**Background**

Teaching laboratories need a balance that students can use for quantitative work and that a school technician can keep running for many years. We want to offer a mechanical single-pan analytical balance, without electronics in the weighing or the reading. The maker is a laboratory-instrument builder with few skilled adjusters.

**Goals**

- Weigh up to 140 g, vessel included, with readings in steps of 0.1 mg.
- Settle within 15 s of being set free.
- Take vessels up to 75 mm across and 150 mm tall, loaded from either side through a clear opening at least 130 mm wide.
- Survive students who set samples down carelessly, for 100,000 weighings.
- Need no handling of weights: fingerprints change them.

**Constraints**

- 2,000 a year. The works cost should stay below 600 dollars. Tooling must be repaid within three years.
- Final adjustment may take two hours of skilled time, with hand tools.
- At most 300 mm wide, 430 mm deep and 500 mm high, controls included and mains cord left out.
- The balances stand in rows with 150 mm between them, and opening one must not need more room than that.
- At most 10 kg, so that one person can move it.
- It stands indoors on benches that slope by up to 1 in 50, with people walking past.
- It plugs into an earthed three-pin outlet (NEMA 5-15) at 110 V, 50 or 60 Hz, and draws at most 10 W. A metal case must be earthed.

The designer's answer:

**140 g in steps of 0.1 mg**

The range holds 1.4 million steps, so one scale can't cover it. With divisions of 10 mg, each 0.03 mm wide, 140 g would need 14,000 × 0.03 = 420 mm of scale on an arm only a little over 100 mm long. Known masses must do the coarse work, and the beam's tilt the last gram.

I could dial masses onto an equal arm opposite the pan. At full load the centre knife would then carry 280 g more than when empty, and any error in the line of the knife edges would change the sensitivity. Instead I hang a full set of ring weights above the pan and lift off as much as the sample adds. The knife load then stays constant to about a gram, and nobody touches a weight.

The rings are 10, 20, 40 and 80 g on one dial and 1, 1, 2 and 5 g on another, which removes 0 to 159 g in steps of 1 g. A decimal set would need a third dial for the hundreds, with its own camshaft, detent, belt and counter. The cost target rules that out; the price is a tens dial with 16 positions.

**The beam**

The pan hangs 60 mm in front of the centre knife, and the counterweights sit 110 mm behind it. Two arms of 110 mm would add 50 mm to a depth of 385 mm and break the limit. Two arms of 60 mm would need 159 g of counterweight where 87 g will do, all of it on the centre knife.

The beam is 6 mm aluminium 6061 plate, laser cut, with both knives cemented in a jig so that the edges lie level and parallel. Knives and flats are bought sapphire, for hardness. The fasteners that swing are non-magnetic.

The scale sits 126 mm from the knife, so one division is 0.03/126 = 0.000238 rad. For that to mean 10 mg, the restoring moment must be 0.01 × 60/0.000238 = 2,520 g mm. The counterweights set it by their height on a vertical stud, and a small nut trims it. A second nut trims zero. The scale's 130 divisions cover 1.3 g, which leaves 0.3 g over the last gram.

A skirted disc on the tail moves in a closed cup with 0.6 mm of air all round. I estimate 0.4 of critical damping, still to be tested. Nothing rubs, and there is no oil to spill.

**Sparing the knives**

A slide carries six hardened points, three for the beam and three for the suspension, which rise into sapphire seats. It travels 2.4 mm. The beam's points close after 1.9 mm and the suspension's after 1.5 mm, so the centre knife ends up 0.5 mm clear and the end knife 0.4 mm clear. A dropped flask then loads the points.

A push rod behind the chamber lifts the slide from a brass eccentric in the base. The eccentric has three flats. With the lever upright the balance is arrested; forward, it is free. Backward is half release, where the slide stands 0.6 mm above its free position and limits the swing while the user dials. A lever on the same rod raises a sprung pin against the pan, to stop it swinging.

**Lifting rings**

Each dial turns an acetal drum with four cams. Each cam tips one folded steel lifter, which takes its ring from below. The cam lifts 2.1 mm at 20 mm from the pivot, about 6°. The first 2.6° are free travel, so that a resting lifter stays clear of the moving hanger. The rest raises even the largest ring about 3 mm at the seat nearest the pivot. Both tiers use the same four lifter shapes and the same ring carrier, which saves tooling.

A sprung pawl holds each step. Toothed belts turn the two counters beside the screen, one to one.

**Reading the tilt**

A lamp, an objective and three mirrors throw the scale onto a screen at the front, enlarged 63 times, so a division is 1.9 mm. A tenth of a milligram is then only 0.019 mm, too little to judge by eye. A 16 mm glass block in the light path therefore tilts 9.8° each way and shifts the image by 2 × 16 × 0.171 × 0.34 = 1.9 mm, one division. Its knob has 100 steps of 0.1 mg, with ticks about 1.45 mm apart at the dial's edge.

Heat near the beam stirs the air. The bulb is only 3 W, burns only when the slide is lowered, shines through a heat filter, and stands on the deck and not on the beam's carrier. The transformer sits behind the chamber's back wall.

**Case and access**

Base, deck and carrier are die-cast in aluminium A380, drilled in jigs afterwards. At 2,000 a year the dies replace many brackets and bosses. Iron of the same walls would add roughly 800 cm³ × 4.5 g/cm³ = 3.6 kg and bring the balance to 11.8 kg. The rear housing is folded from 1 mm steel, which avoids another large die. The hood is moulded in flame-retardant ABS with 3 mm walls.

A hinged door as long as the chamber would swing out about 165 mm, more than the gap between balances. The glass doors slide back past the housing instead. Three M6 feet level the case without rocking.

Knobs are pressed in phenolic, and one moulding serves the zero, tens and units shafts. Lenses, mirrors, jewels, belts, springy washers and mains parts are bought.

**Putting it together**

The push rod, brake, eccentric and transformer go into the base first. Housing, posts, pane and feet follow, then the deck, and the doors slide in from behind. On the deck come the zero and lamp brackets and the cam frame, with the lower lifters, the hanger and its rings, and the upper tier. After the readout plate and belts, the carrier goes down over the push rod, which lines it up. Slide, beam, suspension and pan follow. With the hood off, the adjuster turns the mirror posts, sets the nuts and adds tare discs. Hood and knobs go on last.

**Check against the brief**

- Capacity 140 g: met; the dials remove 159 g.
- Steps of 0.1 mg: met on the dial. Repeatability is to be tested.
- Settling in 15 s: to be tested.
- Vessels: met. On the dished pan a 75 by 150 mm vessel leaves almost 20 mm below the bow and about 10 mm on each side.
- Opening: met, 147 mm clear on each side where 130 mm is asked.
- Room between balances: met; the doors stay within the case.
- No handling of weights: met.
- Careless loading and 100,000 weighings: not met yet, and to be tested. Nothing stops a student from loading an unarrested pan. Before the balance is sold, it must get a lock that keeps both doors shut unless the lever is upright, and the lever upright while either door is open; its cost is still to be worked out, and its force on doors and lever to be tried. The model doesn't have this lock yet.
- Size: met, at 267 mm wide, 385 mm deep and 441 mm high over the controls and feet, within 300, 430 and 500 mm.
- Mass: met, 8.2 kg of the 10 kg allowed.
- Bench slope: met. It needs about 7 mm between the highest and lowest foot; the screws give 8 mm in and 7 mm out with 6 mm of thread left.
- Supply: met for voltage and power, 110 V and 8 W against a limit of 10 W. The transformer must still be specified for 50 as well as 60 Hz. Toothed washers carry the earth through the paint; continuity is to be tested on each balance.
- Adjustment time: to be tested.
- Upkeep by a school technician: the knobs pull off and two latches free the hood, but many years of service aren't shown; a list of spares and wear limits is still to be drawn up.
- Cost and tooling: not costed. Before release, quotes must show a works cost below 600 dollars, and tooling repaid by the 6,000 balances of three years. Two dials instead of three, shared lifters and knobs, and the sheet housing serve them.

Some weak spots stay open. Apart from a felt strip where each door shuts, doors and hood keep draughts out by close fit alone, so steady readings with people walking past are to be tested. There is no transit lock, so beam and suspension must come out for shipping until a clamp for them is designed. At the lower stop the hanger clears the dialling parts by an estimated 0.75 mm, which makes centring the cam frame a careful job; the tolerances of frame, lifters and hanger must be added up against it. I also estimate that a push of 1 N on the zero knob moves the reading by 0.1 mg, so users must let go before they read. Going from half to full release, the lever passes through arrest, so the life test must count two arrests per weighing.

design.py (build123d, millimetres) builds the pieces and their assembly, and ends with product, the parts list, where each made piece names the folder of its shop programs. Its other words: bodies: what moves as one, the first standing still; joins: how the copies of a body hold; joints: a tree, each at 0 in the pose drawn; stops: copies that meet at the end of a range; couples: gears, screws, belts and cables; followers: pushed along until they touch; springs: their two ends; cables: drawn only; order: each copy with the way it comes from, and how far; show: about six seconds of the product at work; in_place: wound, tied or threaded where it sits; carries: the load of its use; yearly: how many are made in a year; spec: the ratings, loads, sizes and flows of such a product; turn: leaves its place by turning. Part 1 of 3:

FILE: design.py
"""Single-pan substitution balance, 160 g. The front is at -x, the user's right at -y."""
from collections import namedtuple
from math import atan, cos, degrees, pi, radians, sin, sqrt, tan

from build123d import *


# Case
FRONT_X, REAR_X, WIDTH, CORNER, WALL, DRAFT = -7, 350, 230, 16, 3, 1
DEPTH, MIDDLE = REAR_X - FRONT_X, ((FRONT_X + REAR_X) / 2, 0)
BASE_Z, BASE_H, FLOOR_T = 24, 36, 4
FLOOR_Z, DECK_Z, RIM_H, PAD_H = BASE_Z + BASE_H, 276, 19, 7
CHAMBER_H, PAD_Z = DECK_Z - FLOOR_Z, DECK_Z + PAD_H
HOOD_Z, HOOD_H, BAND_H, ROOF_R = 278, 156, 19, 24
BROW_W, BROW_L, BROW_H = 160, 210, 7
WINDOW_W, WINDOW_H, WINDOW_Z, WINDOW_X = 124, 26, 412, FRONT_X + 6.7
HOUSING_X, HOUSING_END, HOUSING_Y, HOUSING_R, HOUSING_T = 172, 346, 104, 10, 1
RAIL_L, RAIL_H = 160, 5
GLASS_T, TRACK_Y, TRACK_W, TRACK_D, TOP_TRACK_D, DOOR_PLAY = 3, 106.3, 3.6, 2, 2.5, 0.75
DOOR_X, DOOR_L, DOOR_TRAVEL, FELT_T, PEG_D = 6.5, 178, 150, 1, 3.5
PEGS = [(DOOR_X + DOOR_L + DOOR_TRAVEL + PEG_D / 2, y) for y in (-TRACK_Y, TRACK_Y)]  # pushed out, they let the doors slide out behind
POST_X, POST_Y, PANE_X, PANE_BED = 5.5, 101, 3.2, 2
FEET = [(336, 0), (18, -94), (18, 94)]
HOUSING_SCREWS = [(x, y) for x in (210, 300) for y in (-92, 92)]
POST_SCREWS = [(POST_X, -POST_Y), (POST_X, POST_Y)]
LEVEL_AT = (40, 70)
LATCH_X, LATCH_Y, LATCH_W, LATCH_SWING, HOOK_ARM = 143, 92, 14, 25, 14
LATCH_PAD, PIVOT_L, STUD_TOP = 1.5, 3.7, 414
LATCH_Z = DECK_Z - LATCH_PAD - PIVOT_L
CORD_D, CORD_Y, CORD_Z = 9, 85, 288
PLATE_T, SHAFT_D, SHAFT_FLAT = 3, 5.95, 1.5  # standard 6 x 4.5 D shaft
KNOB_X, KNOB_STEM, KNOB_BORE, KNOB_SPRING, KNOB_HOLE, SKIRT_R = FRONT_X - 1, 22, 12, 0.4, 14, 18.5
ZERO_X, ZERO_Y, ZERO_Z = 250, -112, 349

# Beam and arrestment, drawn released
PAN_X, PAN_Z, PAN_R, PAN_T, PAN_SLOPE = 94, 78, 44.5, 0.5, 15
ARM, KNIFE_Z, BEAM_T, BEAM_LOW = 60, 402, 6, -14
KNIFE_X = PAN_X + ARM
VEE_ARM, TRIM_ARM, WEIGHT_ARM, SCALE_ARM, TAIL_ARM, DAMPER_ARM = -30, 98, 110, 126, 138, 162
WEIGHT_AF, WEIGHT_H, WEIGHT_GAP = 24, 10.5, 6  # two nuts, locked together, balance the hanger; their height sets the sensitivity
PISTON_D, PISTON_H, PISTON_GAP, BEAM_TOP = 42, 22, 0.6, 8  # a skirted disc in a closed cup, level with the knives
CUP_D, CUP_H, CUP_Z, DAMPER_SCREWS = 46, 25, -18, (120, 134)
# The scale is read over 0.89 degrees each way; a division of 0.03 is 10 mg.
STROKE, HANGER_GAP, BEAM_GAP = 2.4, 1.5, 1.9
SWING = (-degrees(atan(HANGER_GAP / ARM)), degrees(atan(BEAM_GAP / WEIGHT_ARM)))
JEWEL_D, JEWEL_H, JEWEL_CONE, TIP_R = 6, 4, 3.2, 0.3  # ball-tipped points of 40 degrees bear in sapphire seats of 60
SEAT_DEPTH, SEAT_R, POINT_L = JEWEL_CONE - TIP_R, JEWEL_CONE * tan(radians(30)), 3.55
HANGER_PINS, BAR_PINS, STIRRUP_PINS = [(-4.5, -12), (4.5, -12), (0, 12)], [(0, -22), (0, 22)], [(-5, 0), (5, 0)]
CARRIER_Z, CARRIER_T, SLIDE_Z = 352, 4, 378
CARRIER_TOP = CARRIER_Z + CARRIER_T
COLUMNS = [(163, -21), (163, 21), (299, 0)]
ROD_D, ROD_X, SWITCH_X, GUIDE_X = 7.95, 192, 213, 242
ARREST_Z, ECCENTRIC_D, ECCENTRIC_L, ECCENTRIC_HUB, ECCENTRIC_Y = 33, 18, 24, 8.5, 15
ECCENTRIC_OFFSET, RELEASED, STOP_PIN_Y, STOP_PIN_D = (-2.2, -0.3), 8.2, 11, 3
ARREST_FLATS = {90: RELEASED, 180: RELEASED + STROKE, 270: RELEASED + 0.6}  # released, arrested, half released
TAPPET_D, TAPPET_H, SPRING_L = 12, 3, 22
ROD_Z = ARREST_Z + RELEASED + TAPPET_H
ARREST_SHAFT_END, ARREST_SHAFT_L = WIDTH / 2 + KNOB_BORE + 1, 143
# The pan brake's arm lies on the tappet and rises 2.3 times as far; its sprung pin presses the arrested pan with 0.2 N.
BRAKE_X, BRAKE_PIVOT_X, BRAKE_BOSS_R, BRAKE_Z, BRAKE_GAP = PAN_X - 0.5, 282, 6, ROD_Z + PLATE_T, 3

# Ring weights and dialling
RING_RADII, RING_W, DENSITY = (18, 26, 36, 45), 4, 7.9e-3
TENS, UNITS, UNIT_WIRES = (10, 20, 40, 80), (1, 1, 2, 5), (1.2, 1, 1.2, 1.7)
STEPS = TENS_STEPS, UNITS_STEPS = 16, 10
CAM_Y, CAM_ZS, PIVOT_Y, PIVOT_RISE = -78, (307, 355), -98, 10
SEAT_ZS = [z + PIVOT_RISE for z in CAM_ZS]
LEGS, LEVER_T, LEVER_BEND, TAKE_UP, NOTCH = [12 + 6.6 * i for i in range(4)], 1.5, 4, 2.6, 2.5
CAM_RADII, CAM_LIFT, DWELL = (9.3, 11.5, 13.7, 15.9), 2.1, 3.5
CHEEK, DRUM_L, DRUM_FLAT, DRUM_EASE, SPIDER_DROP = 37.6, 28.9, 2.2, 0.06, 6
CHEEK_X, DRUM_X, CAMSHAFT_X = PAN_X - CHEEK - PLATE_T, PAN_X - CHEEK + 1.2, KNOB_X + KNOB_STEM - KNOB_BORE
STAR_X, ANCHOR_X, ARM_T, SHOULDER_L = 50, 43, 6, 6.5  # pawls and optical levers turn on shoulder screws
FRAME_SCREWS = [(72, -51), (116, -51), (94, -92)]  # reached between the lifters, and tightened once the frame is centred on the hanger
HOOK_Z, HOOK_R = 261, 8

# Readout, optics and electrics
READOUT_X, READOUT_SCREWS = 26, [(15, -50), (15, 50)]
SCREEN_X, MICROMETER_Y, MICROMETER_Z, DIAL_R, SNAIL_TURN = READOUT_X + PLATE_T, -35, 372, 26, 320
PULLEY_TEETH, BELT_PITCH, BELT_W, BELT_LENGTHS, COUNTER_R = 20, 2, 6, (336, 220), 17  # GT2 belts
BELT_SPANS = [(length - PULLEY_TEETH * BELT_PITCH) / 2 for length in BELT_LENGTHS]
COUNTER_YS = [CAM_Y + sqrt(span ** 2 - (WINDOW_Z - z) ** 2) for span, z in zip(BELT_SPANS, CAM_ZS)]
OPTIC_X, OPTIC_Y, OPTIC_CHEEK, LAMP_Y, MIRROR_X, RAY = KNIFE_X + SCALE_ARM, -45, 17, 38, 300, 14
MIRROR_Z, MIRROR_TILT = WINDOW_Z - (MIRROR_X - SCREEN_X) * tan(radians(RAY)), 45 - RAY / 2
ZERO_CHEEK, ZERO_END, ZERO_TOP = -63, ZERO_Y + KNOB_STEM - KNOB_BORE, 418
ZERO_SCREWS, LAMP_SCREWS = [(265, -78), (295, -78)], [(OPTIC_X + x, 23) for x in (-10, 10)]
TRANSFORMER_AT, TERMINALS_AT, CLAMP_AT, EARTH_AT = (270, 52), (292, 62), (330, CORD_Y), (322, 52)
LEAD_HOLES, CLAMP_H, CLAMP_GAP = [(240, 40), (258, 72)], 6, 2
TRANSFORMER_SCREWS = [(TRANSFORMER_AT[0] + x, TRANSFORMER_AT[1]) for x in (-30, 30)]
TERMINAL_SCREWS = [(TERMINALS_AT[0], TERMINALS_AT[1] + y) for y in (-15, 15)]
CLAMP_SCREWS, CLAMP_Z = [(CLAMP_AT[0], CORD_Y + y) for y in (-9, 9)], PAD_Z + CLAMP_H + CLAMP_GAP / 2

LOW, HIGH = (Align.CENTER, Align.CENTER, Align.MIN), (Align.CENTER, Align.CENTER, Align.MAX)
UP, DOWN, FRONT, REAR, RIGHT, LEFT = (0, 0, 1), (0, 0, -1), (-1, 0, 0), (1, 0, 0), (0, -1, 0), (0, 1, 0)
LEAN = tan(radians(DRAFT))
RELIEF, THREAD_L, PRESS = 1.5, 7, 0.02
PITCH = {3: 0.5, 4: 0.7, 5: 0.8, 6: 1, 12: 0.5}
Bore = namedtuple("Bore", "at along d depth kind", defaults=["drill"])  # kind: drill, ream or tap


# ---------------------------------------------------------------- common features

def turned(*profile):
    """A round body from (radius, z) corners."""
    with BuildPart() as body:
        with BuildSketch(Plane.XZ):
            Polygon(*profile, align=None)
        revolve(axis=Axis.Z)
    return body.part


def folded(points, thickness, radius=None):
    """The section of a sheet that is bent along this centre line; the inside radius is one thickness unless given."""
    points = [Vector(p) for p in points]
    normals = [(b - a).normalized().rotate(Axis.Z, 90) for a, b in zip(points, points[1:])]
    pairs = list(zip(normals[:1] + normals, normals + normals[-1:]))
    sides = {s: [p + (m + n) * (s * thickness / 2 / (1 + m.dot(n))) for p, (m, n) in zip(points, pairs)] for s in (-1, 1)}
    with BuildSketch() as section:
        Polygon(*sides[-1], *sides[1][::-1], align=None)
        for s, corners in sides.items():
            for corner, (m, n) in list(zip(corners, pairs))[1:-1]:
                inside = s * m.cross(n).Z > 0
                fillet(section.vertices().sort_by_distance(corner)[0], (radius or thickness) + (0 if inside else thickness))
    return section.sketch


def bent_wire(path, d):
    with BuildPart() as wire:
        with BuildSketch(Plane(path @ 0, z_dir=path % 0)):
            Circle(d / 2)
        sweep(path=path)
    return wire.part


def fluted(count, depth, low, high):
    """A ribbed taper between two (radius, z) circles."""
    with BuildPart() as grip:
        for r, z in (low, high):
            with BuildSketch(Plane.XY.offset(z)):
                tooth = ((0, 1), (0.35, 1), (0.675, 1 - depth / low[0]))
                Polygon(*[polar(r * f, 360 * (k + a) / count) for k in range(count) for a, f in tooth], align=None)
        loft(ruled=True)
    return grip.part


def polar(r, angle):
    return r * cos(radians(angle)), r * sin(radians(angle))


def drill(holes):
    """Cuts the holes, with their drill points, in the part that is being built."""
    for hole in holes:
        r, depth = hole.d / 2, hole.depth
        if hole.kind == "tap":
            core, end = r - PITCH[hole.d] / 2, depth + 3 * PITCH[hole.d]
            wall = [(r, 0), (r, depth), (core, depth), (core, end), (0, end + 0.6 * core)]
        else:
            wall = [(r, 0), (r, depth), (0, depth + 0.6 * r)]
        add(Plane(hole.at, z_dir=hole.along) * turned((0, 0), *wall), mode=Mode.SUBTRACT)


def d_bore(ease=0.0, flat=SHAFT_FLAT):
    """Push fit on a 6 mm shaft with a flat, or so much wider all round."""
    with BuildSketch() as bore:
        Circle(SHAFT_D / 2 - 0.04 + ease)
        split(bisect_by=Plane.XZ.offset(-flat - ease))
    return bore.sketch


def cut_d_bore(length, ease=0.0, flat=SHAFT_FLAT):
    """Cores the hub that is being moulded, a little under size for the broach."""
    extrude(Pos(0, 0, length) * d_bore(ease - 0.05, flat), amount=-length, taper=0.55, mode=Mode.SUBTRACT)


def broached(moulding, bore):
    with BuildPart() as piece:
        add(moulding)
        extrude(bore, amount=40, both=True, mode=Mode.SUBTRACT)
    return piece.part


def cut_flats(flats):
    """Cuts (distance from the axis, from z, to z) flats on the +y side of the shaft that is being built."""
    for y, start, end in flats:
        with Locations((0, y, start)):
            Box(20, 10, end - start, align=(Align.CENTER, Align.MIN, Align.MIN), mode=Mode.SUBTRACT)


def bar_profile(d, length):
    return [(d / 2 - 0.3, 0), (d / 2, 0.3), (d / 2, length - 0.3), (d / 2 - 0.3, length)]


def threaded_end(d, z, length=THREAD_L):
    """Relief, thread and chamfer above a shoulder at z."""
    root = d / 2 - 0.7 * PITCH[d]
    return [(root, z), (root, z + RELIEF), (d / 2, z + RELIEF), (d / 2, z + length - 0.5), (d / 2 - 0.5, z + length)]


def groove(d, root, z, width):
    return [(d / 2, z), (root / 2, z), (root / 2, z + width), (d / 2, z + width)]


def spindle(profile, holes=(), flats=()):
    """A solid turned piece with its holes and flats."""
    with BuildPart() as piece:
        add(turned((0, profile[0][1]), *profile, (0, profile[-1][1])))
        drill(holes)
        cut_flats(flats)
    return piece.part


def door_tracks():
    with BuildSketch() as tracks:
        with Locations((DOOR_X - FELT_T, -TRACK_Y), (DOOR_X - FELT_T, TRACK_Y)):
            Rectangle(DEPTH, TRACK_W, align=(Align.MIN, Align.CENTER))
    return tracks.sketch


# ---------------------------------------------------------------- case

FOOT_BOSS = 8
BASE_HOLES = [
    *[Bore((x, y, FOOT_BOSS), UP, 6, 21.5, "tap") for x, y in FEET],
    *[Bore((x, y, BASE_H), DOWN, 4.5, 5) for x, y in HOUSING_SCREWS],
    *[Bore((x, y, BASE_H), DOWN, 3.4, 5) for x, y in POST_SCREWS],
    *[Bore((x, y, BASE_H), DOWN, 4, 9, "tap") for x, y in TRANSFORMER_SCREWS],
    *[Bore((x, y, BASE_H - TRACK_D), DOWN, PEG_D - 0.2, 3) for x, y in PEGS],
    Bore((PAN_X, 0, BASE_H), DOWN, 10, 5),
    Bore((BRAKE_PIVOT_X, 0, BRAKE_Z - BASE_Z), UP, 4, 8, "tap"),
    Bore((ROD_X, 0, BRAKE_Z + SPRING_L + 5 - BASE_Z), DOWN, 8, 6, "ream"),
    Bore((ROD_X, WIDTH / 2, ARREST_Z - BASE_Z), RIGHT, 6.1, 5),
    Bore((ROD_X, ECCENTRIC_Y + 5, ARREST_Z - BASE_Z), RIGHT, 6.1, ECCENTRIC_L + 11),
]


def base_casting():
    under, seat, stop = BASE_H - FLOOR_T, BRAKE_Z + SPRING_L - BASE_Z, ARREST_Z + STOP_PIN_D / 2 - BASE_Z
    with BuildPart() as base:
        with BuildSketch() as plan:
            with Locations(MIDDLE):
                RectangleRounded(DEPTH, WIDTH, CORNER)
        extrude(amount=BASE_H, taper=DRAFT)
        fillet(base.edges().group_by(Axis.Z)[-1], 4)
        with BuildPart() as rails:  # guide the open doors
            with BuildSketch(Plane.XY.offset(30)):
                with Locations((HOUSING_X + RAIL_L / 2, WIDTH / 2 - 30 * LEAN)):
                    Rectangle(RAIL_L, 6.4, align=(Align.CENTER, Align.MAX))
            extrude(amount=BASE_H + RAIL_H - 30, taper=DRAFT)
            fillet(rails.edges().group_by(Axis.Z)[-1], 2.8)
            mirror(about=Plane.XZ)
        with BuildPart(mode=Mode.SUBTRACT) as hollow:  # underside
            extrude(offset(plan.sketch, -WALL, mode=Mode.PRIVATE), amount=under, taper=1.7)
            fillet(hollow.edges().group_by(Axis.Z)[-1], 1.5)
        with Locations(*FEET):
            add(turned((2.45, FOOT_BOSS), (6, FOOT_BOSS), (6.5, under - 0.8), (7.3, under), (1.9, under)))
        with Locations(*[(x, y, under) for x, y in TRANSFORMER_SCREWS]):
            Cone(4.5, 5, 3, align=HIGH)
        with Locations((BRAKE_PIVOT_X, 0)):  # fulcrum of the brake arm
            add(turned((1.4, BRAKE_Z - BASE_Z), (BRAKE_BOSS_R, BRAKE_Z - BASE_Z), (BRAKE_BOSS_R + 0.3, under), (1.1, under)))
        with BuildSketch(Plane.XY.offset(under)):  # bearings of the arrest shaft
            with Locations((ROD_X, ECCENTRIC_Y + 2.8), (ROD_X, ECCENTRIC_Y - ECCENTRIC_L - 2.8)):
                RectangleRounded(15, 5.5, 2)
        extrude(amount=2.5 - under, taper=2)
        with Locations(*[(ROD_X + x, STOP_PIN_Y, stop) for x in (-14, 14)]):  # its stops
            Cone(2, 3, under - stop, align=LOW)
        with Locations((ROD_X, 0, under)):  # spring seat and rod guide
            Cone(10.5, 9, seat + 5 - under, align=LOW)
            Cone(6.9, 6, seat - under, align=LOW, mode=Mode.SUBTRACT)
        extrude(Pos(0, 0, BASE_H) * door_tracks(), amount=-TRACK_D, mode=Mode.SUBTRACT)
        with BuildSketch(Plane.XY.offset(BASE_H)):
            with Locations((112, -34)):  # ring mark in the floor
                Circle(11.5)
                Circle(10.3, mode=Mode.SUBTRACT)
            with Locations(LEVEL_AT):
                Circle(7.7)
        extrude(amount=-0.6, mode=Mode.SUBTRACT)
    return base.part


def make_base():
    with BuildPart() as base:
        add(base_casting())
        drill(BASE_HOLES)
    return base.part


FOOT_BOLT = Location((0, 0, 10), (180, 0, 0))


def make_foot_wheel():
    with BuildPart() as wheel:
        Cone(4, 7, 6, align=LOW)
        add(fluted(60, 0.6, (17.5, 6), (17.2, 13)))
        add(FOOT_BOLT * make_hex_bolt(6, 35), mode=Mode.SUBTRACT)
    return wheel.part


def make_rating_plate():
    with BuildPart() as plate:
        with BuildSketch():
            RectangleRounded(56, 31, 2)
        extrude(amount=0.5)
    return plate.part


def make_housing():
    side, rear = HOUSING_Y - HOUSING_T / 2, HOUSING_END - HOUSING_T / 2
    low, high = HOUSING_T / 2, CHAMBER_H - HOUSING_T / 2
    start, length = 198, 114
    with BuildPart() as housing:
        with BuildSketch():
            add(folded([(HOUSING_X, -side), (rear, -side), (rear, side), (HOUSING_X, side)], HOUSING_T, HOUSING_R))
        extrude(amount=CHAMBER_H)
        with Locations(*[(start + length / 2, 0, z) for z in (0, CHAMBER_H)]):  # bend reliefs
            Box(length + 2.4, WIDTH, 5, mode=Mode.SUBTRACT)
        with BuildSketch(Plane.YZ.offset(start)):  # screw flanges
            add(folded([(side - 19, low), (side, low), (side, high), (side - 19, high)], HOUSING_T))
            mirror(about=Plane.YZ)
        extrude(amount=length)
        with Locations(*HOUSING_SCREWS):
            Hole(5.4 / 2)
    return housing.part


def make_back_wall():
    side = HOUSING_Y - 1.5 * HOUSING_T
    with BuildPart() as wall:
        with BuildSketch():
            add(folded([(14, -side), (HOUSING_T / 2, -side), (HOUSING_T / 2, side), (14, side)], HOUSING_T))
        extrude(amount=CHAMBER_H)
    return wall.part


POST_HOLES = [Bore((0, 0, 0), UP, 3, 10, "tap"), Bore((0, 0, CHAMBER_H), DOWN, 3, 10, "tap")]


def post_section():
    with BuildSketch() as section:
        with Locations((-0.75, 1.5)):
            RectangleRounded(9.5, 15, 0.6)
        with Locations((DOOR_X - FELT_T - POST_X, TRACK_Y - POST_Y)):  # the door shuts on the felt in this groove
            RectangleRounded(6, TRACK_W + 0.4, 0.4, align=(Align.MIN, Align.CENTER), mode=Mode.SUBTRACT)
        with Locations((PANE_X - POST_X, -6)):
            RectangleRounded(GLASS_T + 0.2, 6, 0.4, mode=Mode.SUBTRACT)
    return section.sketch


def make_post():
    with BuildPart() as post:
        extrude(post_section(), amount=CHAMBER_H)
        drill(POST_HOLES)
    return post.part


BRACKET_SCREWS = ZERO_SCREWS + LAMP_SCREWS + READOUT_SCREWS
DECK_M4, DECK_M3 = [*FRAME_SCREWS, *BRACKET_SCREWS, EARTH_AT], [*TERMINAL_SCREWS, *CLAMP_SCREWS]
LATCHES = [(LATCH_X, -LATCH_Y), (LATCH_X, LATCH_Y)]
STUDS = [(x + HOOK_ARM, y) for x, y in LATCHES]
DECK_HOLES = [
    *[Bore((x, y, 0), UP, 4, 9, "tap") for x, y in DECK_M4],
    *[Bore((x, y, -LATCH_PAD), UP, 4, 9, "tap") for x, y in LATCHES],
    *[Bore((x, y, 0), UP, 3, 9, "tap") for x, y in DECK_M3],
    *[Bore((x, y, 0), UP, 4.5, 8) for x, y in HOUSING_SCREWS + COLUMNS],
    *[Bore((x, y, 0), UP, 3.4, 5) for x, y in POST_SCREWS],
    *[Bore((x, y, 0), UP, 6.6, 5) for x, y in STUDS],
    *[Bore((x, y, 0), UP, 10, 5) for x, y in LEAD_HOLES],
    Bore((PAN_X, 0, 0), UP, 24, 5),
    Bore((ROD_X, 0, 0), UP, 11, 5),
]


def deck_casting():
    with BuildPart() as deck:
        with BuildSketch() as plan:
            with Locations(MIDDLE):
                RectangleRounded(DEPTH - 7, WIDTH - 7, CORNER - 3.5)
        extrude(amount=RIM_H, taper=DRAFT)
        with BuildPart(mode=Mode.SUBTRACT) as tray:
            extrude(Pos(0, 0, RIM_H) * offset(plan.sketch, -WALL, mode=Mode.PRIVATE), amount=FLOOR_T - RIM_H, taper=2.5)
            fillet(tray.edges().group_by(Axis.Z)[0], 0.8)
        with Locations(*[(x, y, FLOOR_T) for x, y in DECK_M4 + DECK_M3 + COLUMNS]):
            Cone(6.5, 6, PAD_H - FLOOR_T, align=LOW)
        stop = Vector(-15, LATCH_W / 2 + 2).rotate(Axis.Z, -LATCH_SWING)
        with Locations(*[(LATCH_X + stop.X, side * (LATCH_Y - stop.Y)) for side in (-1, 1)]):  # latch stops
            Cone(1.95, 2.2, 4.5, align=HIGH)
        with Locations(*LATCHES):
            Cone(6, 6.5, LATCH_PAD, align=HIGH)
        with Locations(*[(x, y, FLOOR_T) for x, y in LATCHES]):
            Cone(6.5, 6, LATCH_PAD, align=LOW)
        extrude(door_tracks(), amount=TOP_TRACK_D, mode=Mode.SUBTRACT)
        with BuildSketch(Plane.YZ.offset(REAR_X - 10)):  # notch for the cord's grommet
            with Locations((CORD_Y, RIM_H)):
                Trapezoid(15, 14, 87, rotation=180, align=(Align.CENTER, Align.MIN))
        extrude(amount=10, mode=Mode.SUBTRACT)
    return deck.part


def make_deck():
    with BuildPart() as deck:
        add(deck_casting())
        drill(DECK_HOLES)
    return deck.part


def setback(z):
    """How far the hood's wall stands in from its rim at this height."""
    return WALL + (z - BAND_H) * LEAN

def hood_body(inset):
    """The hood's outside or, a wall further in, its room."""
    ledge = DECK_Z + RIM_H - HOOD_Z
    eaves, r = HOOD_H - ROOF_R, ROOF_R - inset

    def level(z, step):
        with BuildSketch(Plane.XY.offset(z)) as plan, Locations(MIDDLE):
            RectangleRounded(DEPTH - 2 * step, WIDTH - 2 * step, CORNER + 1 - inset - setback(z))
        return plan.sketch

    with BuildPart() as body:
        extrude(level(ledge, setback(ledge) + inset), amount=eaves - ledge, taper=DRAFT)
        loft([level(eaves + rise, setback(eaves + rise) + ROOF_R - run) for run, rise in (polar(r, a) for a in range(0, 91, 15))])
        with BuildPart() as brow:  # raised centre over the screen
            with BuildSketch(Plane.XY.offset(100)):
                with Locations((FRONT_X + setback(100) + 0.5 + inset, 0)):
                    RectangleRounded(BROW_L + 20, BROW_W - 2 * inset, 6 - inset, align=(Align.MIN, Align.CENTER))
            extrude(amount=80, taper=DRAFT)
            split(bisect_by=Plane((0, 0, HOOD_H + BROW_H - inset), z_dir=(BROW_H, 0, BROW_L)), keep=Keep.BOTTOM)
            fillet(brow.edges().filter_by_position(Axis.Z, 101, 200), 3.5 - inset)
        with BuildPart() as band:
            with BuildSketch():
                with Locations(MIDDLE):
                    RectangleRounded(DEPTH - 2 * inset, WIDTH - 2 * inset, CORNER - inset)
            extrude(amount=ledge if inset else BAND_H + 2, taper=DRAFT)
            if not inset:
                chamfer(band.edges().group_by(Axis.Z)[-1], 2.4)
    return body.part


def make_hood():
    boss_z = STUD_TOP - HOOD_Z
    with BuildPart() as hood:
        add(hood_body(0))
        with BuildPart(mode=Mode.SUBTRACT):
            add(hood_body(WALL))
            with Locations(*[(x, y, boss_z) for x, y in STUDS]):  # bosses for the studs' inserts
                add(turned((2.5, 0), (5, 0), (5.3, 22), (0, 22), (0, 16), (2.3, 16), (2.5, 8)), mode=Mode.SUBTRACT)
        with BuildSketch(Plane.YZ.offset(FRONT_X)):  # windows of scale and counters, and knob holes
            with Locations((OPTIC_Y, WINDOW_Z - HOOD_Z)):
                RectangleRounded(WINDOW_H, WINDOW_H, 3)
            with Locations((sum(COUNTER_YS) / 2, WINDOW_Z - HOOD_Z)):
                RectangleRounded(22, 9, 2)
            with Locations(*[(CAM_Y, z - HOOD_Z) for z in CAM_ZS], (MICROMETER_Y, MICROMETER_Z - HOOD_Z)):
                Circle(KNOB_HOLE / 2)
        extrude(amount=12, mode=Mode.SUBTRACT)
        with BuildSketch(Plane.YZ.offset(WINDOW_X)), Locations((0, WINDOW_Z - HOOD_Z)):  # rebate for the pane
            RectangleRounded(WINDOW_W + 7, WINDOW_H + 7, 1)
        extrude(amount=-5, mode=Mode.SUBTRACT)
        with Locations((FRONT_X + setback(MICROMETER_Z - HOOD_Z), MICROMETER_Y + DIAL_R + 4, MICROMETER_Z - HOOD_Z)):
            Box(0.8, 6, 0.6, mode=Mode.SUBTRACT)  # index of the micrometer
        with Locations(Plane((ZERO_X, ZERO_Y, ZERO_Z - HOOD_Z), z_dir=LEFT)):
            Cylinder(KNOB_HOLE / 2, 12, mode=Mode.SUBTRACT)
        with BuildSketch(Plane.YZ.offset(REAR_X)):  # cord notch
            with Locations((CORD_Y, 0)):
                SlotCenterToCenter(2 * (CORD_Z - HOOD_Z), CORD_D + 2, rotation=90)
        extrude(amount=-5, mode=Mode.SUBTRACT)
    return hood.part


STUD_L = STUD_TOP - LATCH_Z
STUD_PROFILE = [(2.5, -2.1), (3, -1.6), (3, -0.6), (1.75, -0.6), (1.75, 4), (3, 4), (3, STUD_L), *threaded_end(4, STUD_L)]
PIVOT_HEAD, PIVOT_SLOT = 2, 1.5
PIVOT_PROFILE = [(7, -PIVOT_HEAD), (7.5, 0.5 - PIVOT_HEAD), (7.5, 0), (2.95, 0), (2.95, PIVOT_L), *threaded_end(4, PIVOT_L)]


def make_hood_stud():
    return spindle(STUD_PROFILE)


def make_latch_pivot():
    with BuildPart() as pivot:
        add(spindle(PIVOT_PROFILE))
        with Locations((0, 0, -PIVOT_HEAD)):  # driver slot
            Box(16, PIVOT_SLOT, 2, mode=Mode.SUBTRACT)
    return pivot.part


def make_latch():
    half, tip = LATCH_W / 2, HOOK_ARM + 5
    with BuildPart() as latch:
        with BuildSketch() as outline:
            Polygon((-48, -half), (6, -half), (tip, -5), (tip, 2), (8, 2), (5, half), (-48, half), align=None)
            fillet(outline.vertices(), 2)
            with Locations((HOOK_ARM, 3)):  # takes the neck of the hood's stud
                SlotCenterToCenter(6, 3.9, rotation=90, mode=Mode.SUBTRACT)
            Circle(3.1, mode=Mode.SUBTRACT)
        extrude(amount=PLATE_T)
    return latch.part


def make_knob():
    with BuildPart() as knob:
        add(turned((0, -KNOB_STEM), (5.2, -KNOB_STEM), (5.6, 0), (SKIRT_R, 0), (SKIRT_R - 0.2, 1.5), (12.2, 5),
                   (10.6, 16), (9.6, 22), (0, 23)))
        fillet(knob.edges().filter_by(GeomType.CIRCLE).sort_by(Axis.Z)[-1], 2)
        add(fluted(36, 0.9, (13.6, 3.5), (11.8, 16)))
        add(turned((5.6, 0), (9.4, 0), (7.6, 13), (6, 13)), mode=Mode.SUBTRACT)  # cored
        extrude(Pos(0, 0, -KNOB_STEM) * d_bore(KNOB_SPRING + 0.14), amount=KNOB_BORE, taper=0.5, mode=Mode.SUBTRACT)
    return knob.part


def make_micrometer_knob():
    """One tick is 0.1 mg."""
    with BuildPart() as knob:
        add(make_knob())
        add(turned((12, 0), (DIAL_R, 0), (DIAL_R - 0.1, 2.5), (12, 2.5)))
        with BuildSketch(Plane.XY.offset(2.5)):
            for n in range(101):
                with Locations(Rot(0, 0, 180 + n * SNAIL_TURN / 100) * Pos(DIAL_R, 0)):
                    Rectangle(5 if n % 5 else 7 if n % 10 else 10, 0.5)
        extrude(amount=-0.3, mode=Mode.SUBTRACT)
    return knob.part


def make_arrest_lever():
    with BuildPart() as lever:
        Cone(9, 8, 16, align=LOW)
        with BuildSketch():
            with Locations((-18, 0)):
                SlotOverall(40, 7)
        extrude(amount=13, taper=3)
        fillet(lever.edges().group_by(Axis.Z)[-1], 2)
        extrude(d_bore(KNOB_SPRING + 0.14), amount=KNOB_BORE, taper=0.5, mode=Mode.SUBTRACT)
    return lever.part


# ---------------------------------------------------------------- carrier and arrestment

COLUMN_L, ROD_L = CARRIER_Z - PAD_Z, SLIDE_Z - ROD_Z
COLUMN_HOLES = [Bore((0, 0, 0), UP, 4, 11, "tap"), Bore((0, 0, COLUMN_L), DOWN, 4, 11, "tap")]
ROD_HOLES = [Bore((0, 0, 0), UP, 5, 11, "tap"), Bore((0, 0, ROD_L), DOWN, 5, 11, "tap")]
COLUMN_PROFILE, ROD_PROFILE = bar_profile(12, COLUMN_L), bar_profile(ROD_D, ROD_L)
FLAT_H, CUP_SEAT_H = KNIFE_Z - 3 - CARRIER_Z, KNIFE_Z + CUP_Z - CARRIER_Z
CARRIER_HOLES = [
    *[Bore((x - KNIFE_X, y, 0), UP, 4.5, 5) for x, y in COLUMNS],
    *[Bore((SCALE_ARM, y, 0), UP, 3, 6, "tap") for y in (-8, 8)],
    Bore((ROD_X - KNIFE_X, 0, 0), UP, 8, 17, "ream"),
    Bore((SWITCH_X - KNIFE_X, 0, 0), UP, 10.2, 5),
    Bore((GUIDE_X - KNIFE_X, 0, 0), UP, 4 - PRESS, 8, "ream"),
    Bore((DAMPER_ARM, 0, CUP_SEAT_H), DOWN, 4, 8, "tap"),
]


def carrier_casting():
    with BuildPart() as carrier:
        with BuildSketch() as plan:
            Polygon((-11, -28), (25, -28), (178, -15), (178, 15), (25, 28), (-11, 28), align=None)
            fillet(plan.vertices(), 8)
        extrude(amount=CARRIER_T, taper=2)
        for x, r, height in ((0, 7.5, FLAT_H), (DAMPER_ARM, 9, CUP_SEAT_H)):  # pedestals of the flat and the damper
            with Locations((x, 0)):
                Cone(r + 1.5, r, height, align=LOW)
                Cone(r - 1.5, r - 3, height - 5, align=LOW, mode=Mode.SUBTRACT)
        with Locations((ROD_X - KNIFE_X, 0)):  # the rod runs on a short land, which bears 3 mm of offset from the base's
            Cone(8, 7.3, 16, align=LOW)
            Cone(5.2, 4.6, 12, align=LOW, mode=Mode.SUBTRACT)
        with Locations((GUIDE_X - KNIFE_X, 0)):
            Cone(5, 4.5, 7, align=LOW)
        roots = carrier.faces().filter_by(Plane.XY).filter_by_position(Axis.Z, CARRIER_T - 0.1, CARRIER_T + 0.1)[0]
        fillet([e for w in roots.inner_wires() for e in w.edges()], 1)
    return carrier.part


def make_carrier():
    with BuildPart() as carrier:
        add(carrier_casting())
        drill(CARRIER_HOLES)
    return carrier.part


def make_column():
    return spindle(COLUMN_PROFILE, COLUMN_HOLES)


def make_push_rod():
    return spindle(ROD_PROFILE, ROD_HOLES)


TAPPET_PROFILE = [(TAPPET_D / 2, -TAPPET_H), (TAPPET_D / 2, 0), *threaded_end(5, 0)]
Coil = namedtuple("Coil", "outer wire turns free fitted ends", defaults=["closed"])
RETURN_COIL, BRAKE_COIL = Coil(11, 0.9, 7, 34, SPRING_L), Coil(4.2, 0.25, 16, 17, 13)
BARREL_L, BARREL_BORE, BARREL_FLOOR, BARREL_HOLE = 23, 6.2, 2, 3.4
BARREL_PROFILE = [(2.7, -PLATE_T), (3.015, 0.5 - PLATE_T), (3.015, 0), (4, 0), (4, BARREL_L)]
BRAKE_PIN_Z = BRAKE_Z + BARREL_FLOOR + BRAKE_COIL.fitted
BRAKE_L = PAN_Z - BRAKE_GAP - BRAKE_PIN_Z
BRAKE_PROFILE, BRAKE_HOLES = [(2.7, 0), (3, 0.3), (3, BRAKE_L - 2), (1, BRAKE_L)], [Bore((0, 0, 0), UP, 3, 8, "tap")]
BRAKE_ARM_HOLES = [Bore((0, 0, 0), UP, 6, 4, "ream")]


def make_tappet():
    return spindle(TAPPET_PROFILE)


def make_spring(coil):
    return make_sleeve(coil.outer, coil.outer - 2 * coil.wire, coil.fitted)


def make_brake_barrel():
    with BuildPart() as barrel:
        add(spindle(BARREL_PROFILE))
        with Locations((0, 0, BARREL_L)):
            CounterBoreHole(BARREL_HOLE / 2, BARREL_BORE / 2, BARREL_L - BARREL_FLOOR)
    return barrel.part


def make_brake_pin():
    return spindle(BRAKE_PROFILE, BRAKE_HOLES)


def make_brake_arm():
    length = BRAKE_PIVOT_X - BRAKE_X
    with BuildPart() as arm:
        with BuildSketch():
            with Locations((length / 2, 0)):
                SlotCenterToCenter(length, 15)
            with Locations((ROD_X - BRAKE_X, 0)):
                Circle(8.5 / 2, mode=Mode.SUBTRACT)
            with Locations((length, 0)):
                Circle(6.2 / 2, mode=Mode.SUBTRACT)
        extrude(amount=PLATE_T)
        drill(BRAKE_ARM_HOLES)
    return arm.part


BEAM_PINS = [*[(ARM + WEIGHT_ARM, y) for _, y in BAR_PINS], (ARM + VEE_ARM, 0)]
SLIDE_HOLES = [*[Bore((x, y, 0), UP, 3, 4.5, "tap") for x, y in HANGER_PINS + BEAM_PINS],
               Bore((GUIDE_X - PAN_X, 0, 0), UP, 4.05, 4, "ream")]


def make_arrest_slide():
    fork, tip = ARM + WEIGHT_ARM - 16, ARM + WEIGHT_ARM + 5
    with BuildPart() as slide:
        with BuildSketch() as outline:  # forked round the counterweights
            half = [(-9, 18), (120, 18), (fork - 8, 27), (tip, 27), (tip, 17), (fork, 17)]
            Polygon(*[(x, -y) for x, y in half], *half[::-1], align=None)
            fillet(outline.vertices(), 3)
            with Locations((ARM, 0)):
                Circle(10, mode=Mode.SUBTRACT)
            with Locations((ROD_X - PAN_X, 0)):
                Circle(5.3 / 2, mode=Mode.SUBTRACT)
        extrude(amount=PLATE_T)
        drill(SLIDE_HOLES)
    return slide.part


ARREST_SHAFT_PROFILE, KNOB_FLAT = bar_profile(SHAFT_D, ARREST_SHAFT_L), (SHAFT_FLAT, -1, KNOB_BORE + 0.5)
SCREW_FLAT, HUB_AT = 2.4, ECCENTRIC_Y - STOP_PIN_Y
ARREST_SHAFT_FLATS = [KNOB_FLAT, (SCREW_FLAT, ARREST_SHAFT_END - STOP_PIN_Y - 4, ARREST_SHAFT_END - STOP_PIN_Y + 4)]
ECCENTRIC_HOLES = [Bore((7, 0, HUB_AT), FRONT, STOP_PIN_D - PRESS, 5, "ream"), Bore((0, -9.5, HUB_AT), LEFT, 4, 7.5, "tap"),
                   Bore((0, 0, 0), UP, 6, ECCENTRIC_L + 1, "ream")]


def make_arrest_shaft():
    return spindle(ARREST_SHAFT_PROFILE, flats=ARREST_SHAFT_FLATS)


def make_eccentric():
    with BuildPart() as eccentric:
        with Locations(ECCENTRIC_OFFSET):
            Cylinder(ECCENTRIC_D / 2, ECCENTRIC_L, align=LOW)
        for angle, distance in ARREST_FLATS.items():  # the sprung tappet clicks onto each flat
            with Locations(Rot(0, 0, angle) * Pos(distance, 0, ECCENTRIC_HUB)):
                Box(2, 14, ECCENTRIC_L, align=(Align.MIN, Align.CENTER, Align.MIN), mode=Mode.SUBTRACT)
        drill(ECCENTRIC_HOLES)
    return eccentric.part


# ---------------------------------------------------------------- beam and damper

KNIFE_W, KNIFE_H, STEP_X, TRIM_Z, VEE_Z, BAR_W = 6, 6, 14, 17, -11, 10
SEAT_W, SEAT_RELIEF, BEAM_WINDOWS = KNIFE_W + 0.1, 1, [(x, -3) for x in range(26, 85, 14)]
BAR_Z, TAIL_TOP = -JEWEL_H / 2, PISTON_H / 2
BEAM_HOLES = [
    Bore((WEIGHT_ARM, 0, BEAM_LOW), UP, 4, 13.5, "tap"),
    Bore((TRIM_ARM, 0, BEAM_TOP), DOWN, 3, 7, "tap"),
    Bore((STEP_X, 0, TRIM_Z), FRONT, 3, 7, "tap"),
    *[Bore((x, 0, TAIL_TOP), DOWN, 3, 5.5, "tap") for x in DAMPER_SCREWS],
]


def beam_blank():
    """The origin is the centre knife's edge; the end knife's edge lies level with it."""
    front, rear = WEIGHT_ARM - BAR_W / 2 - 0.1, WEIGHT_ARM + BAR_W / 2 + 0.1  # notch for the arrest bar
    with BuildPart() as beam:
        with BuildSketch(Plane.XZ):
            Polygon((-ARM - 6, -4), (-ARM - 6, VEE_Z), (VEE_ARM + 3, VEE_Z), (VEE_ARM + 3, BEAM_LOW), (-13, BEAM_LOW), (-9, 4),
                    (9, 4), (13, BEAM_LOW), (TAIL_ARM, BEAM_LOW), (TAIL_ARM, TAIL_TOP), (rear, TAIL_TOP), (rear, BAR_Z), (front, BAR_Z),
                    (front, BEAM_TOP), (STEP_X, BEAM_TOP), (STEP_X, 22), (-12, 22), (-46, -4), align=None)
            with Locations(*BEAM_WINDOWS):
                Circle(4, mode=Mode.SUBTRACT)
            with Locations((SCALE_ARM, 0)):
                Circle(4, mode=Mode.SUBTRACT)
        extrude(amount=BEAM_T / 2, both=True)
    return beam.part


def make_beam():
    with BuildPart() as beam:
        add(beam_blank())
        with Locations((0, 0, KNIFE_H / 2), (-ARM, 0, -KNIFE_H / 2)):  # the knives are cemented here in a jig that holds their edges parallel
            Box(SEAT_W, BEAM_T, KNIFE_H, mode=Mode.SUBTRACT)
        with BuildSketch(Plane.XZ), Locations((0, KNIFE_H), (-ARM, -KNIFE_H)), GridLocations(SEAT_W - 2 * SEAT_RELIEF, 0, 2, 1):
            Circle(SEAT_RELIEF)
        extrude(amount=BEAM_T, both=True, mode=Mode.SUBTRACT)
        drill(BEAM_HOLES)
    return beam.part


# Arrested, the beam lies in two cones beside the counterweights, which take four fifths of its weight, and in a groove at the front.
def jewel_holes(places):
    return [Bore((x, y, 0), UP, JEWEL_D + 0.05, JEWEL_H + 1, "ream") for x, y in places]


BAR_HOLES = [*jewel_holes(BAR_PINS), Bore((0, 0, 0), UP, 4.2, JEWEL_H + 1)]


def make_arrest_bar():
    with BuildPart() as bar:
        with BuildSketch():
            RectangleRounded(BAR_W, 54, 2)
        extrude(amount=JEWEL_H)
        drill(BAR_HOLES)
    return bar.part


WEIGHT_HOLES = [Bore((0, 0, WEIGHT_H), DOWN, 4, WEIGHT_H + 2, "tap")]


def make_counterweight():
    with BuildPart() as weight:
        with BuildSketch():
            RegularPolygon(WEIGHT_AF / 2, 6, major_radius=False)
        extrude(amount=WEIGHT_H)
        drill(WEIGHT_HOLES)
    return weight.part


DAMPER_ARM_T, CROWN_T, SKIRT_T, PISTON_HOLE, CUP_FLOOR, CUP_HOLE = 1.5, 1, 0.6, 3.2, 2, 4.5
PISTON_BORE, CUP_BORE = PISTON_D - 2 * SKIRT_T, PISTON_D + 2 * PISTON_GAP


def make_damper_arm():
    with BuildPart() as arm:
        with BuildSketch():
            with Locations(((DAMPER_SCREWS[0] + DAMPER_ARM) / 2, 0)):
                SlotCenterToCenter(DAMPER_ARM - DAMPER_SCREWS[0], 8)
            with Locations(*[(x, 0) for x in (*DAMPER_SCREWS, DAMPER_ARM)]):  # oversize, to centre the piston in its cup
                Circle(3.8 / 2, mode=Mode.SUBTRACT)
        extrude(amount=DAMPER_ARM_T)
    return arm.part


def pot(d, height, bore, floor, hole):
    with BuildPart() as piece:
        Cylinder(d / 2, height, align=LOW)
        with Locations((0, 0, height)):
            CounterBoreHole(hole / 2, bore / 2, height - floor)
    return piece.part


def make_damper_piston():
    return pot(PISTON_D, PISTON_H, PISTON_BORE, CROWN_T, PISTON_HOLE)


def make_damper_cup():
    return pot(CUP_D, CUP_H, CUP_BORE, CUP_FLOOR, CUP_HOLE)


# ---------------------------------------------------------------- suspension, rings and pan

SUSPENSION_Z, SUSPENSION_HOLES = KNIFE_Z + 3, jewel_holes(HANGER_PINS + STIRRUP_PINS)
SOCKET_Z = SUSPENSION_Z + JEWEL_H - SEAT_DEPTH
SPIDER_ZS, STANDOFF_L = [z - SPIDER_DROP for z in SEAT_ZS], 8
STIRRUP_Z, STIRRUP_TOP, HANGER_L = SPIDER_ZS[1] + 1 + STANDOFF_L, SOCKET_Z + 6.5, SPIDER_ZS[1] - SPIDER_ZS[0] - 1
STIRRUP_HOLES = [*[Bore((x, y, STIRRUP_TOP - STIRRUP_Z), DOWN, 3, 3, "ream") for x, y in [*STIRRUP_PINS, (0, 0)]], Bore((0, 0, 0), UP, 3.2, 3)]
TARE_DISCS, TARE_WASHERS = 4, 4  # of 1 g and 0.12 g; their number takes up the scatter in the masses of beam and hanger
HANGER_AF, SPIGOT_R, SPIGOT_L = 5.5, 1.5, 0.8  # the spigot centres the upper ring carrier
HANGER_END = [(SPIGOT_R, HANGER_L), (SPIGOT_R, HANGER_L + SPIGOT_L), *threaded_end(3, HANGER_L + SPIGOT_L, 5)]
HANGER_HOLES = [Bore((0, 0, 0), UP, 3, 8, "tap")]


def make_suspension_plate():
    with BuildPart() as plate:
        with BuildSketch() as outline:
            Polygon((-10, -17), (10, -17), (10, 3), (5, 17), (-5, 17), (-10, 3), align=None)
            fillet(outline.vertices(), 2)
        extrude(amount=JEWEL_H)
        drill(SUSPENSION_HOLES)
    return plate.part


def make_stirrup():
    top = STIRRUP_TOP - STIRRUP_Z - 1
    with BuildPart() as stirrup:
        with BuildSketch(Plane.XZ):
            add(folded([(5, 1), (-12.5, 1), (-12.5, top), (10, top)], 2))
        extrude(amount=4, both=True)
        drill(STIRRUP_HOLES)
    return stirrup.part


def make_tare_disc():
    return make_sleeve(13, 3.3, 1)


def make_hanger_rod():
    with BuildPart() as rod:
        add(make_nut(0, HANGER_AF, HANGER_L))
        add(spindle(HANGER_END))
        drill(HANGER_HOLES)
    return rod.part


def make_ring_carrier():
    root, tip = RING_RADII[0] - 4.5, RING_RADII[-1] + 4.5
    with BuildPart() as arm:
        with BuildSketch(Plane.YZ.offset(root)):
            add(folded([(-6, 0.5), (0, 0.5), (0, SPIDER_DROP + NOTCH)], 1))
        extrude(amount=tip - root)
        with BuildSketch(Plane.XZ):
            with Locations(*[(r, SPIDER_DROP) for r in RING_RADII]):
                Polygon((0, 0), (NOTCH, NOTCH), (-NOTCH, NOTCH), align=None)
        extrude(amount=1, both=True, mode=Mode.SUBTRACT)
        with BuildSketch():
            Polygon((0, -6), (root, -6), (root, -2), (root - 2, -2), (0, 3), align=None)
        extrude(amount=1)
    with BuildPart() as carrier:
        Cylinder(7, 1, align=LOW)
        with PolarLocations(0, 3, start_angle=30):
            add(arm.part)
        Hole(1.6)
    return carrier.part


def ring_section(i):
    """A ring with a vee foot, as high as its mass asks."""
    r, half, land = RING_RADII[i], RING_W / 2, 0.3
    top = half + (TENS[i] / DENSITY / (2 * pi * r) - half ** 2 + land ** 2) / RING_W
    return [(r - land, land), (r + land, land), (r + half, half), (r + half, top), (r - half, top), (r - half, half)]


def make_tens_ring(i):
    return turned(*ring_section(i))


def wire_ring_path(i):
    """The hoop's gap is too narrow to drop over a carrier arm. It comes out 1% heavy and is polished to its mass."""
    r, d = RING_RADII[i], UNIT_WIRES[i]
    gap = degrees(0.2 / r)
    return Wire([Edge.make_circle(r, Plane.XY.offset(d / sqrt(2)), gap / 2, 360 - gap / 2)])


def make_wire_ring(i):
    return bent_wire(wire_ring_path(i), UNIT_WIRES[i])


def hook_path():
    centre = Vector(0, HOOK_R)
    knee, start = centre + (0, HOOK_R * sqrt(2)), centre + polar(HOOK_R, 45)
    with BuildLine() as path:
        FilletPolyline((0, SPIDER_ZS[0] + 7 - HOOK_Z), knee, start, radius=5)
        CenterArc(centre, HOOK_R, 45, -185)
    return Plane.YZ * path.wire()

def make_hook():
    return bent_wire(hook_path(), 3)

PAN_KNEE = 21


def pan_line():
    """The pan's inside, from the centre to the rim."""
    with BuildLine() as line:
        FilletPolyline((0, PAN_T), (PAN_KNEE, PAN_T), (PAN_R, PAN_T + (PAN_R - PAN_KNEE) * tan(radians(PAN_SLOPE))), radius=90)
    return line.wire()


def make_pan():
    inside = pan_line()
    rim = inside @ 1 + polar(PAN_T, PAN_SLOPE - 90)
    with BuildPart() as pan:
        with BuildSketch(Plane.XZ):
            with BuildLine():
                add(inside)
                Line(inside @ 1, rim)
                FilletPolyline(rim, (rim.X - rim.Y / tan(radians(PAN_SLOPE)), 0), (0, 0), radius=90 + PAN_T)
                Line((0, 0), inside @ 0)
            make_face()
        revolve(axis=Axis.Z)
    return pan.part


BOW_D = 2


def bow_path():
    under = Vector(PAN_KNEE, PAN_T) + polar(PAN_T + BOW_D / 2, PAN_SLOPE - 90)
    apex = HOOK_Z - PAN_Z - 0.5 + 3 * sqrt(2)
    leg = [under + polar(12, PAN_SLOPE), under + polar(26, PAN_SLOPE), Vector(59, 21.5), Vector(68, 82), Vector(43, 175), Vector(8, apex - 8)]
    radii = [5, 5, 250, 5, 5]
    with BuildLine() as path:
        FilletPolyline(*leg, (0, apex), *[(-p.X, p.Y) for p in leg[::-1]], radius=[*radii, 3, *radii[::-1]])
    return Plane.XZ * path.wire()


def make_bow():
    return bent_wire(bow_path(), BOW_D)


# ---------------------------------------------------------------- weight dialling

# Detent: a sprung pawl drops into the vees of a star wheel on each camshaft, and rides out of them either way.
# Its nose lies at PAWL_ANGLE; its sizes are along and across that line.
STAR_RADII = {TENS_STEPS: (15, 18.6), UNITS_STEPS: (15.2, 20)}  # roots and tips
PAWL_ANGLE, PAWL_NOSE, NOSE_R, PAWL_PIVOT, PAWL_ANCHOR, RIB_W = 20, 16.65, 1.2, (18.6, -20), (25, 6.7), 2
PAWL_AT, ANCHOR_AT = (Vector(point).rotate(Axis.Z, PAWL_ANGLE) + (CAM_Y, 0) for point in (PAWL_PIVOT, PAWL_ANCHOR))
DETENT_WAY = Vector(0, ANCHOR_AT.X - PIVOT_Y, ANCHOR_AT.Y - PIVOT_RISE)  # from the lever pin to the pawl's anchor pin
DETENT_COIL = Coil(6, 0.7, 28, 26.5, round(DETENT_WAY.length - 3.5, 1), "hooks")


def stop_radius(steps):
    """Where the stop pin meets the star wheel's rib one degree beyond the first and the last step."""
    return (RIB_W + STOP_PIN_D) / 2 / sin(radians(180 / steps - 1))


FRAME_HOLES = [hole for z, steps in zip(CAM_ZS, STEPS) for hole in (
    Bore((-CHEEK - PLATE_T, CAM_Y, z - PAD_Z), REAR, 6, 4, "ream"),
    Bore((-CHEEK - PLATE_T, CAM_Y, z - stop_radius(steps) - PAD_Z), REAR, STOP_PIN_D - PRESS, 4, "ream"),
    Bore((-CHEEK - PLATE_T, PAWL_AT.X, z + PAWL_AT.Y - PAD_Z), REAR, 3, 4, "tap"),
    Bore((-CHEEK - PLATE_T, PIVOT_Y, z + PIVOT_RISE - PAD_Z), REAR, 4, 4, "ream"),
    Bore((CHEEK, CAM_Y, z - PAD_Z), REAR, 4, 4, "ream"),
    Bore((CHEEK, PIVOT_Y, z + PIVOT_RISE - PAD_Z), REAR, 4, 4, "ream"))]


def make_cam_frame():
    side, top = CHEEK + PLATE_T / 2, SEAT_ZS[1] + 7 - PAD_Z
    with BuildPart() as frame:
        with BuildSketch(Plane.XZ.offset(44)):
            add(folded([(-side, top), (-side, PLATE_T / 2), (side, PLATE_T / 2), (side, top)], PLATE_T))
        extrude(amount=60)
        with Locations(*[(x - PAN_X, y) for x, y in FRAME_SCREWS]):
            Hole(4.5 / 2)
        drill(FRAME_HOLES)
    return frame.part


JOURNAL_D, JOURNAL_AT, CLIP_T = 3.95, PAN_X + CHEEK - 0.1 - CAMSHAFT_X, 0.6
GROOVE_AT, CAMSHAFT_L = JOURNAL_AT + PLATE_T + 0.4, JOURNAL_AT + 6
CAMSHAFT_PROFILE = [*bar_profile(SHAFT_D, 1)[:2], (SHAFT_D / 2, JOURNAL_AT), (JOURNAL_D / 2, JOURNAL_AT),
                    *groove(JOURNAL_D, 3.2, GROOVE_AT, CLIP_T + 0.05), *bar_profile(JOURNAL_D, CAMSHAFT_L)[2:]]
CAMSHAFT_FLATS = [(SHAFT_FLAT, -1, STAR_X - CAMSHAFT_X), (DRUM_FLAT, DRUM_X - CAMSHAFT_X, JOURNAL_AT + 4)]
LEVER_PIN_X, LEVER_PIN_L = ANCHOR_X - 3, 98
LEVER_PIN_GROOVES = [(ANCHOR_X - 0.5 - LEVER_PIN_X, 1),  # for the detent spring's hook, then for the two clips
                     *[(x - LEVER_PIN_X, CLIP_T + 0.05) for x in (CHEEK_X - CLIP_T - 0.1, PAN_X + CHEEK + PLATE_T + 0.1)]]


def make_camshaft():
    return spindle(CAMSHAFT_PROFILE, flats=CAMSHAFT_FLATS)


def make_lever_pin():
    ends = bar_profile(JOURNAL_D, LEVER_PIN_L)
    return spindle([*ends[:2], *[corner for z, width in LEVER_PIN_GROOVES for corner in groove(JOURNAL_D, 3.2, z, width)], *ends[2:]])


def lifted(masses, setting):
    """Which rings are off the hanger at this dial setting."""
    rest, rings = setting * masses[0], set()
    for i in reversed(range(len(masses))):
        if masses[i] <= rest:
            rest, rings = rest - masses[i], rings | {i}
    return rings


def cam_outline(radii):
    """Dwells at one radius a setting, joined by straight ramps; setting 0 is uppermost."""
    step = 360 / len(radii)
    changes = [n for n in range(len(radii)) if radii[n] != radii[n - 1]]
    with BuildSketch() as cam:
        with BuildLine():
            for first, after in zip(changes, changes[1:] + [changes[0] + len(radii)]):
                start, end = 90 - first * step + DWELL, 90 - (after - 1) * step - DWELL
                CenterArc((0, 0), radii[first], end, start - end)
                Line(polar(radii[first], end), polar(radii[after % len(radii)], end - step + 2 * DWELL))
        make_face()
    return cam.sketch


def drum_moulding(masses, steps):
    ends = [DRUM_L, *[PAN_X - leg + 3.3 - DRUM_X for leg in LEGS[1:]], 0]
    with BuildPart() as drum:
        for i, r in enumerate(CAM_RADII):
            with BuildSketch(Plane.XY.offset(ends[i + 1])):
                add(cam_outline([r + CAM_LIFT * (i in lifted(masses, n)) for n in range(steps)]))
            extrude(amount=ends[i] - ends[i + 1], taper=0.55)
        for r, end in zip(CAM_RADII, ends):  # cored to an even wall round the hub
            add(turned((4.8, 0), (r - 1.8, 0), (r - 2.1, end - 2.5), (4.8 + 0.01 * (end - 2.5), end - 2.5)), mode=Mode.SUBTRACT)
        cut_d_bore(DRUM_L, DRUM_EASE, DRUM_FLAT)
    return drum.part


DRUM_BORE = d_bore(DRUM_EASE, DRUM_FLAT)  # slides on, between the flat's shoulder and a spacer
STAR_T, HUB_R, HUB_L = 3, 5, 8


def make_cam_drum(masses, steps):
    return broached(drum_moulding(masses, steps), DRUM_BORE)


def star_moulding(steps):
    with BuildPart() as star:
        with BuildSketch():
            Polygon(*[polar(STAR_RADII[steps][n % 2], 180 - PAWL_ANGLE + n * 180 / steps) for n in range(2 * steps)], align=None)
        extrude(amount=STAR_T)
        Cone(HUB_R + 0.2, HUB_R, HUB_L, align=LOW)
        with Locations(Rot(0, 0, 270 - 180 / steps) * Pos(stop_radius(steps) - 2, 0)):  # stop rib
            Box(6, RIB_W, 3, align=HIGH)
        cut_d_bore(HUB_L)
    return star.part


def make_star_wheel(steps):
    return broached(star_moulding(steps), d_bore())


PAWL_HOLES = [Bore((*PAWL_PIVOT, 0), UP, 4, ARM_T + 1, "ream"), Bore((*PAWL_ANCHOR, 0), UP, 3, ARM_T + 1)]


def make_pawl():
    flank = Vector(PAWL_NOSE, 0) + polar(NOSE_R, 110)
    with BuildPart() as pawl:
        with BuildSketch():
            Polygon((13.5, -24), (23.5, -26), (29, -6), (29, 11), (21, 11), (21, 3), (flank.X, flank.Y), (flank.X, -flank.Y), (21, -3),
                    (21, -9), (13.5, -17), align=None)
            with Locations((PAWL_NOSE, 0)):
                Circle(NOSE_R)
        extrude(amount=ARM_T)
        drill(PAWL_HOLES)
    return pawl.part


def lever_holes(i):
    return [Bore((side * (LEGS[i] + LEVER_T / 2), PIVOT_Y, 0), (-side, 0, 0), 4, 2) for side in (-1, 1)]
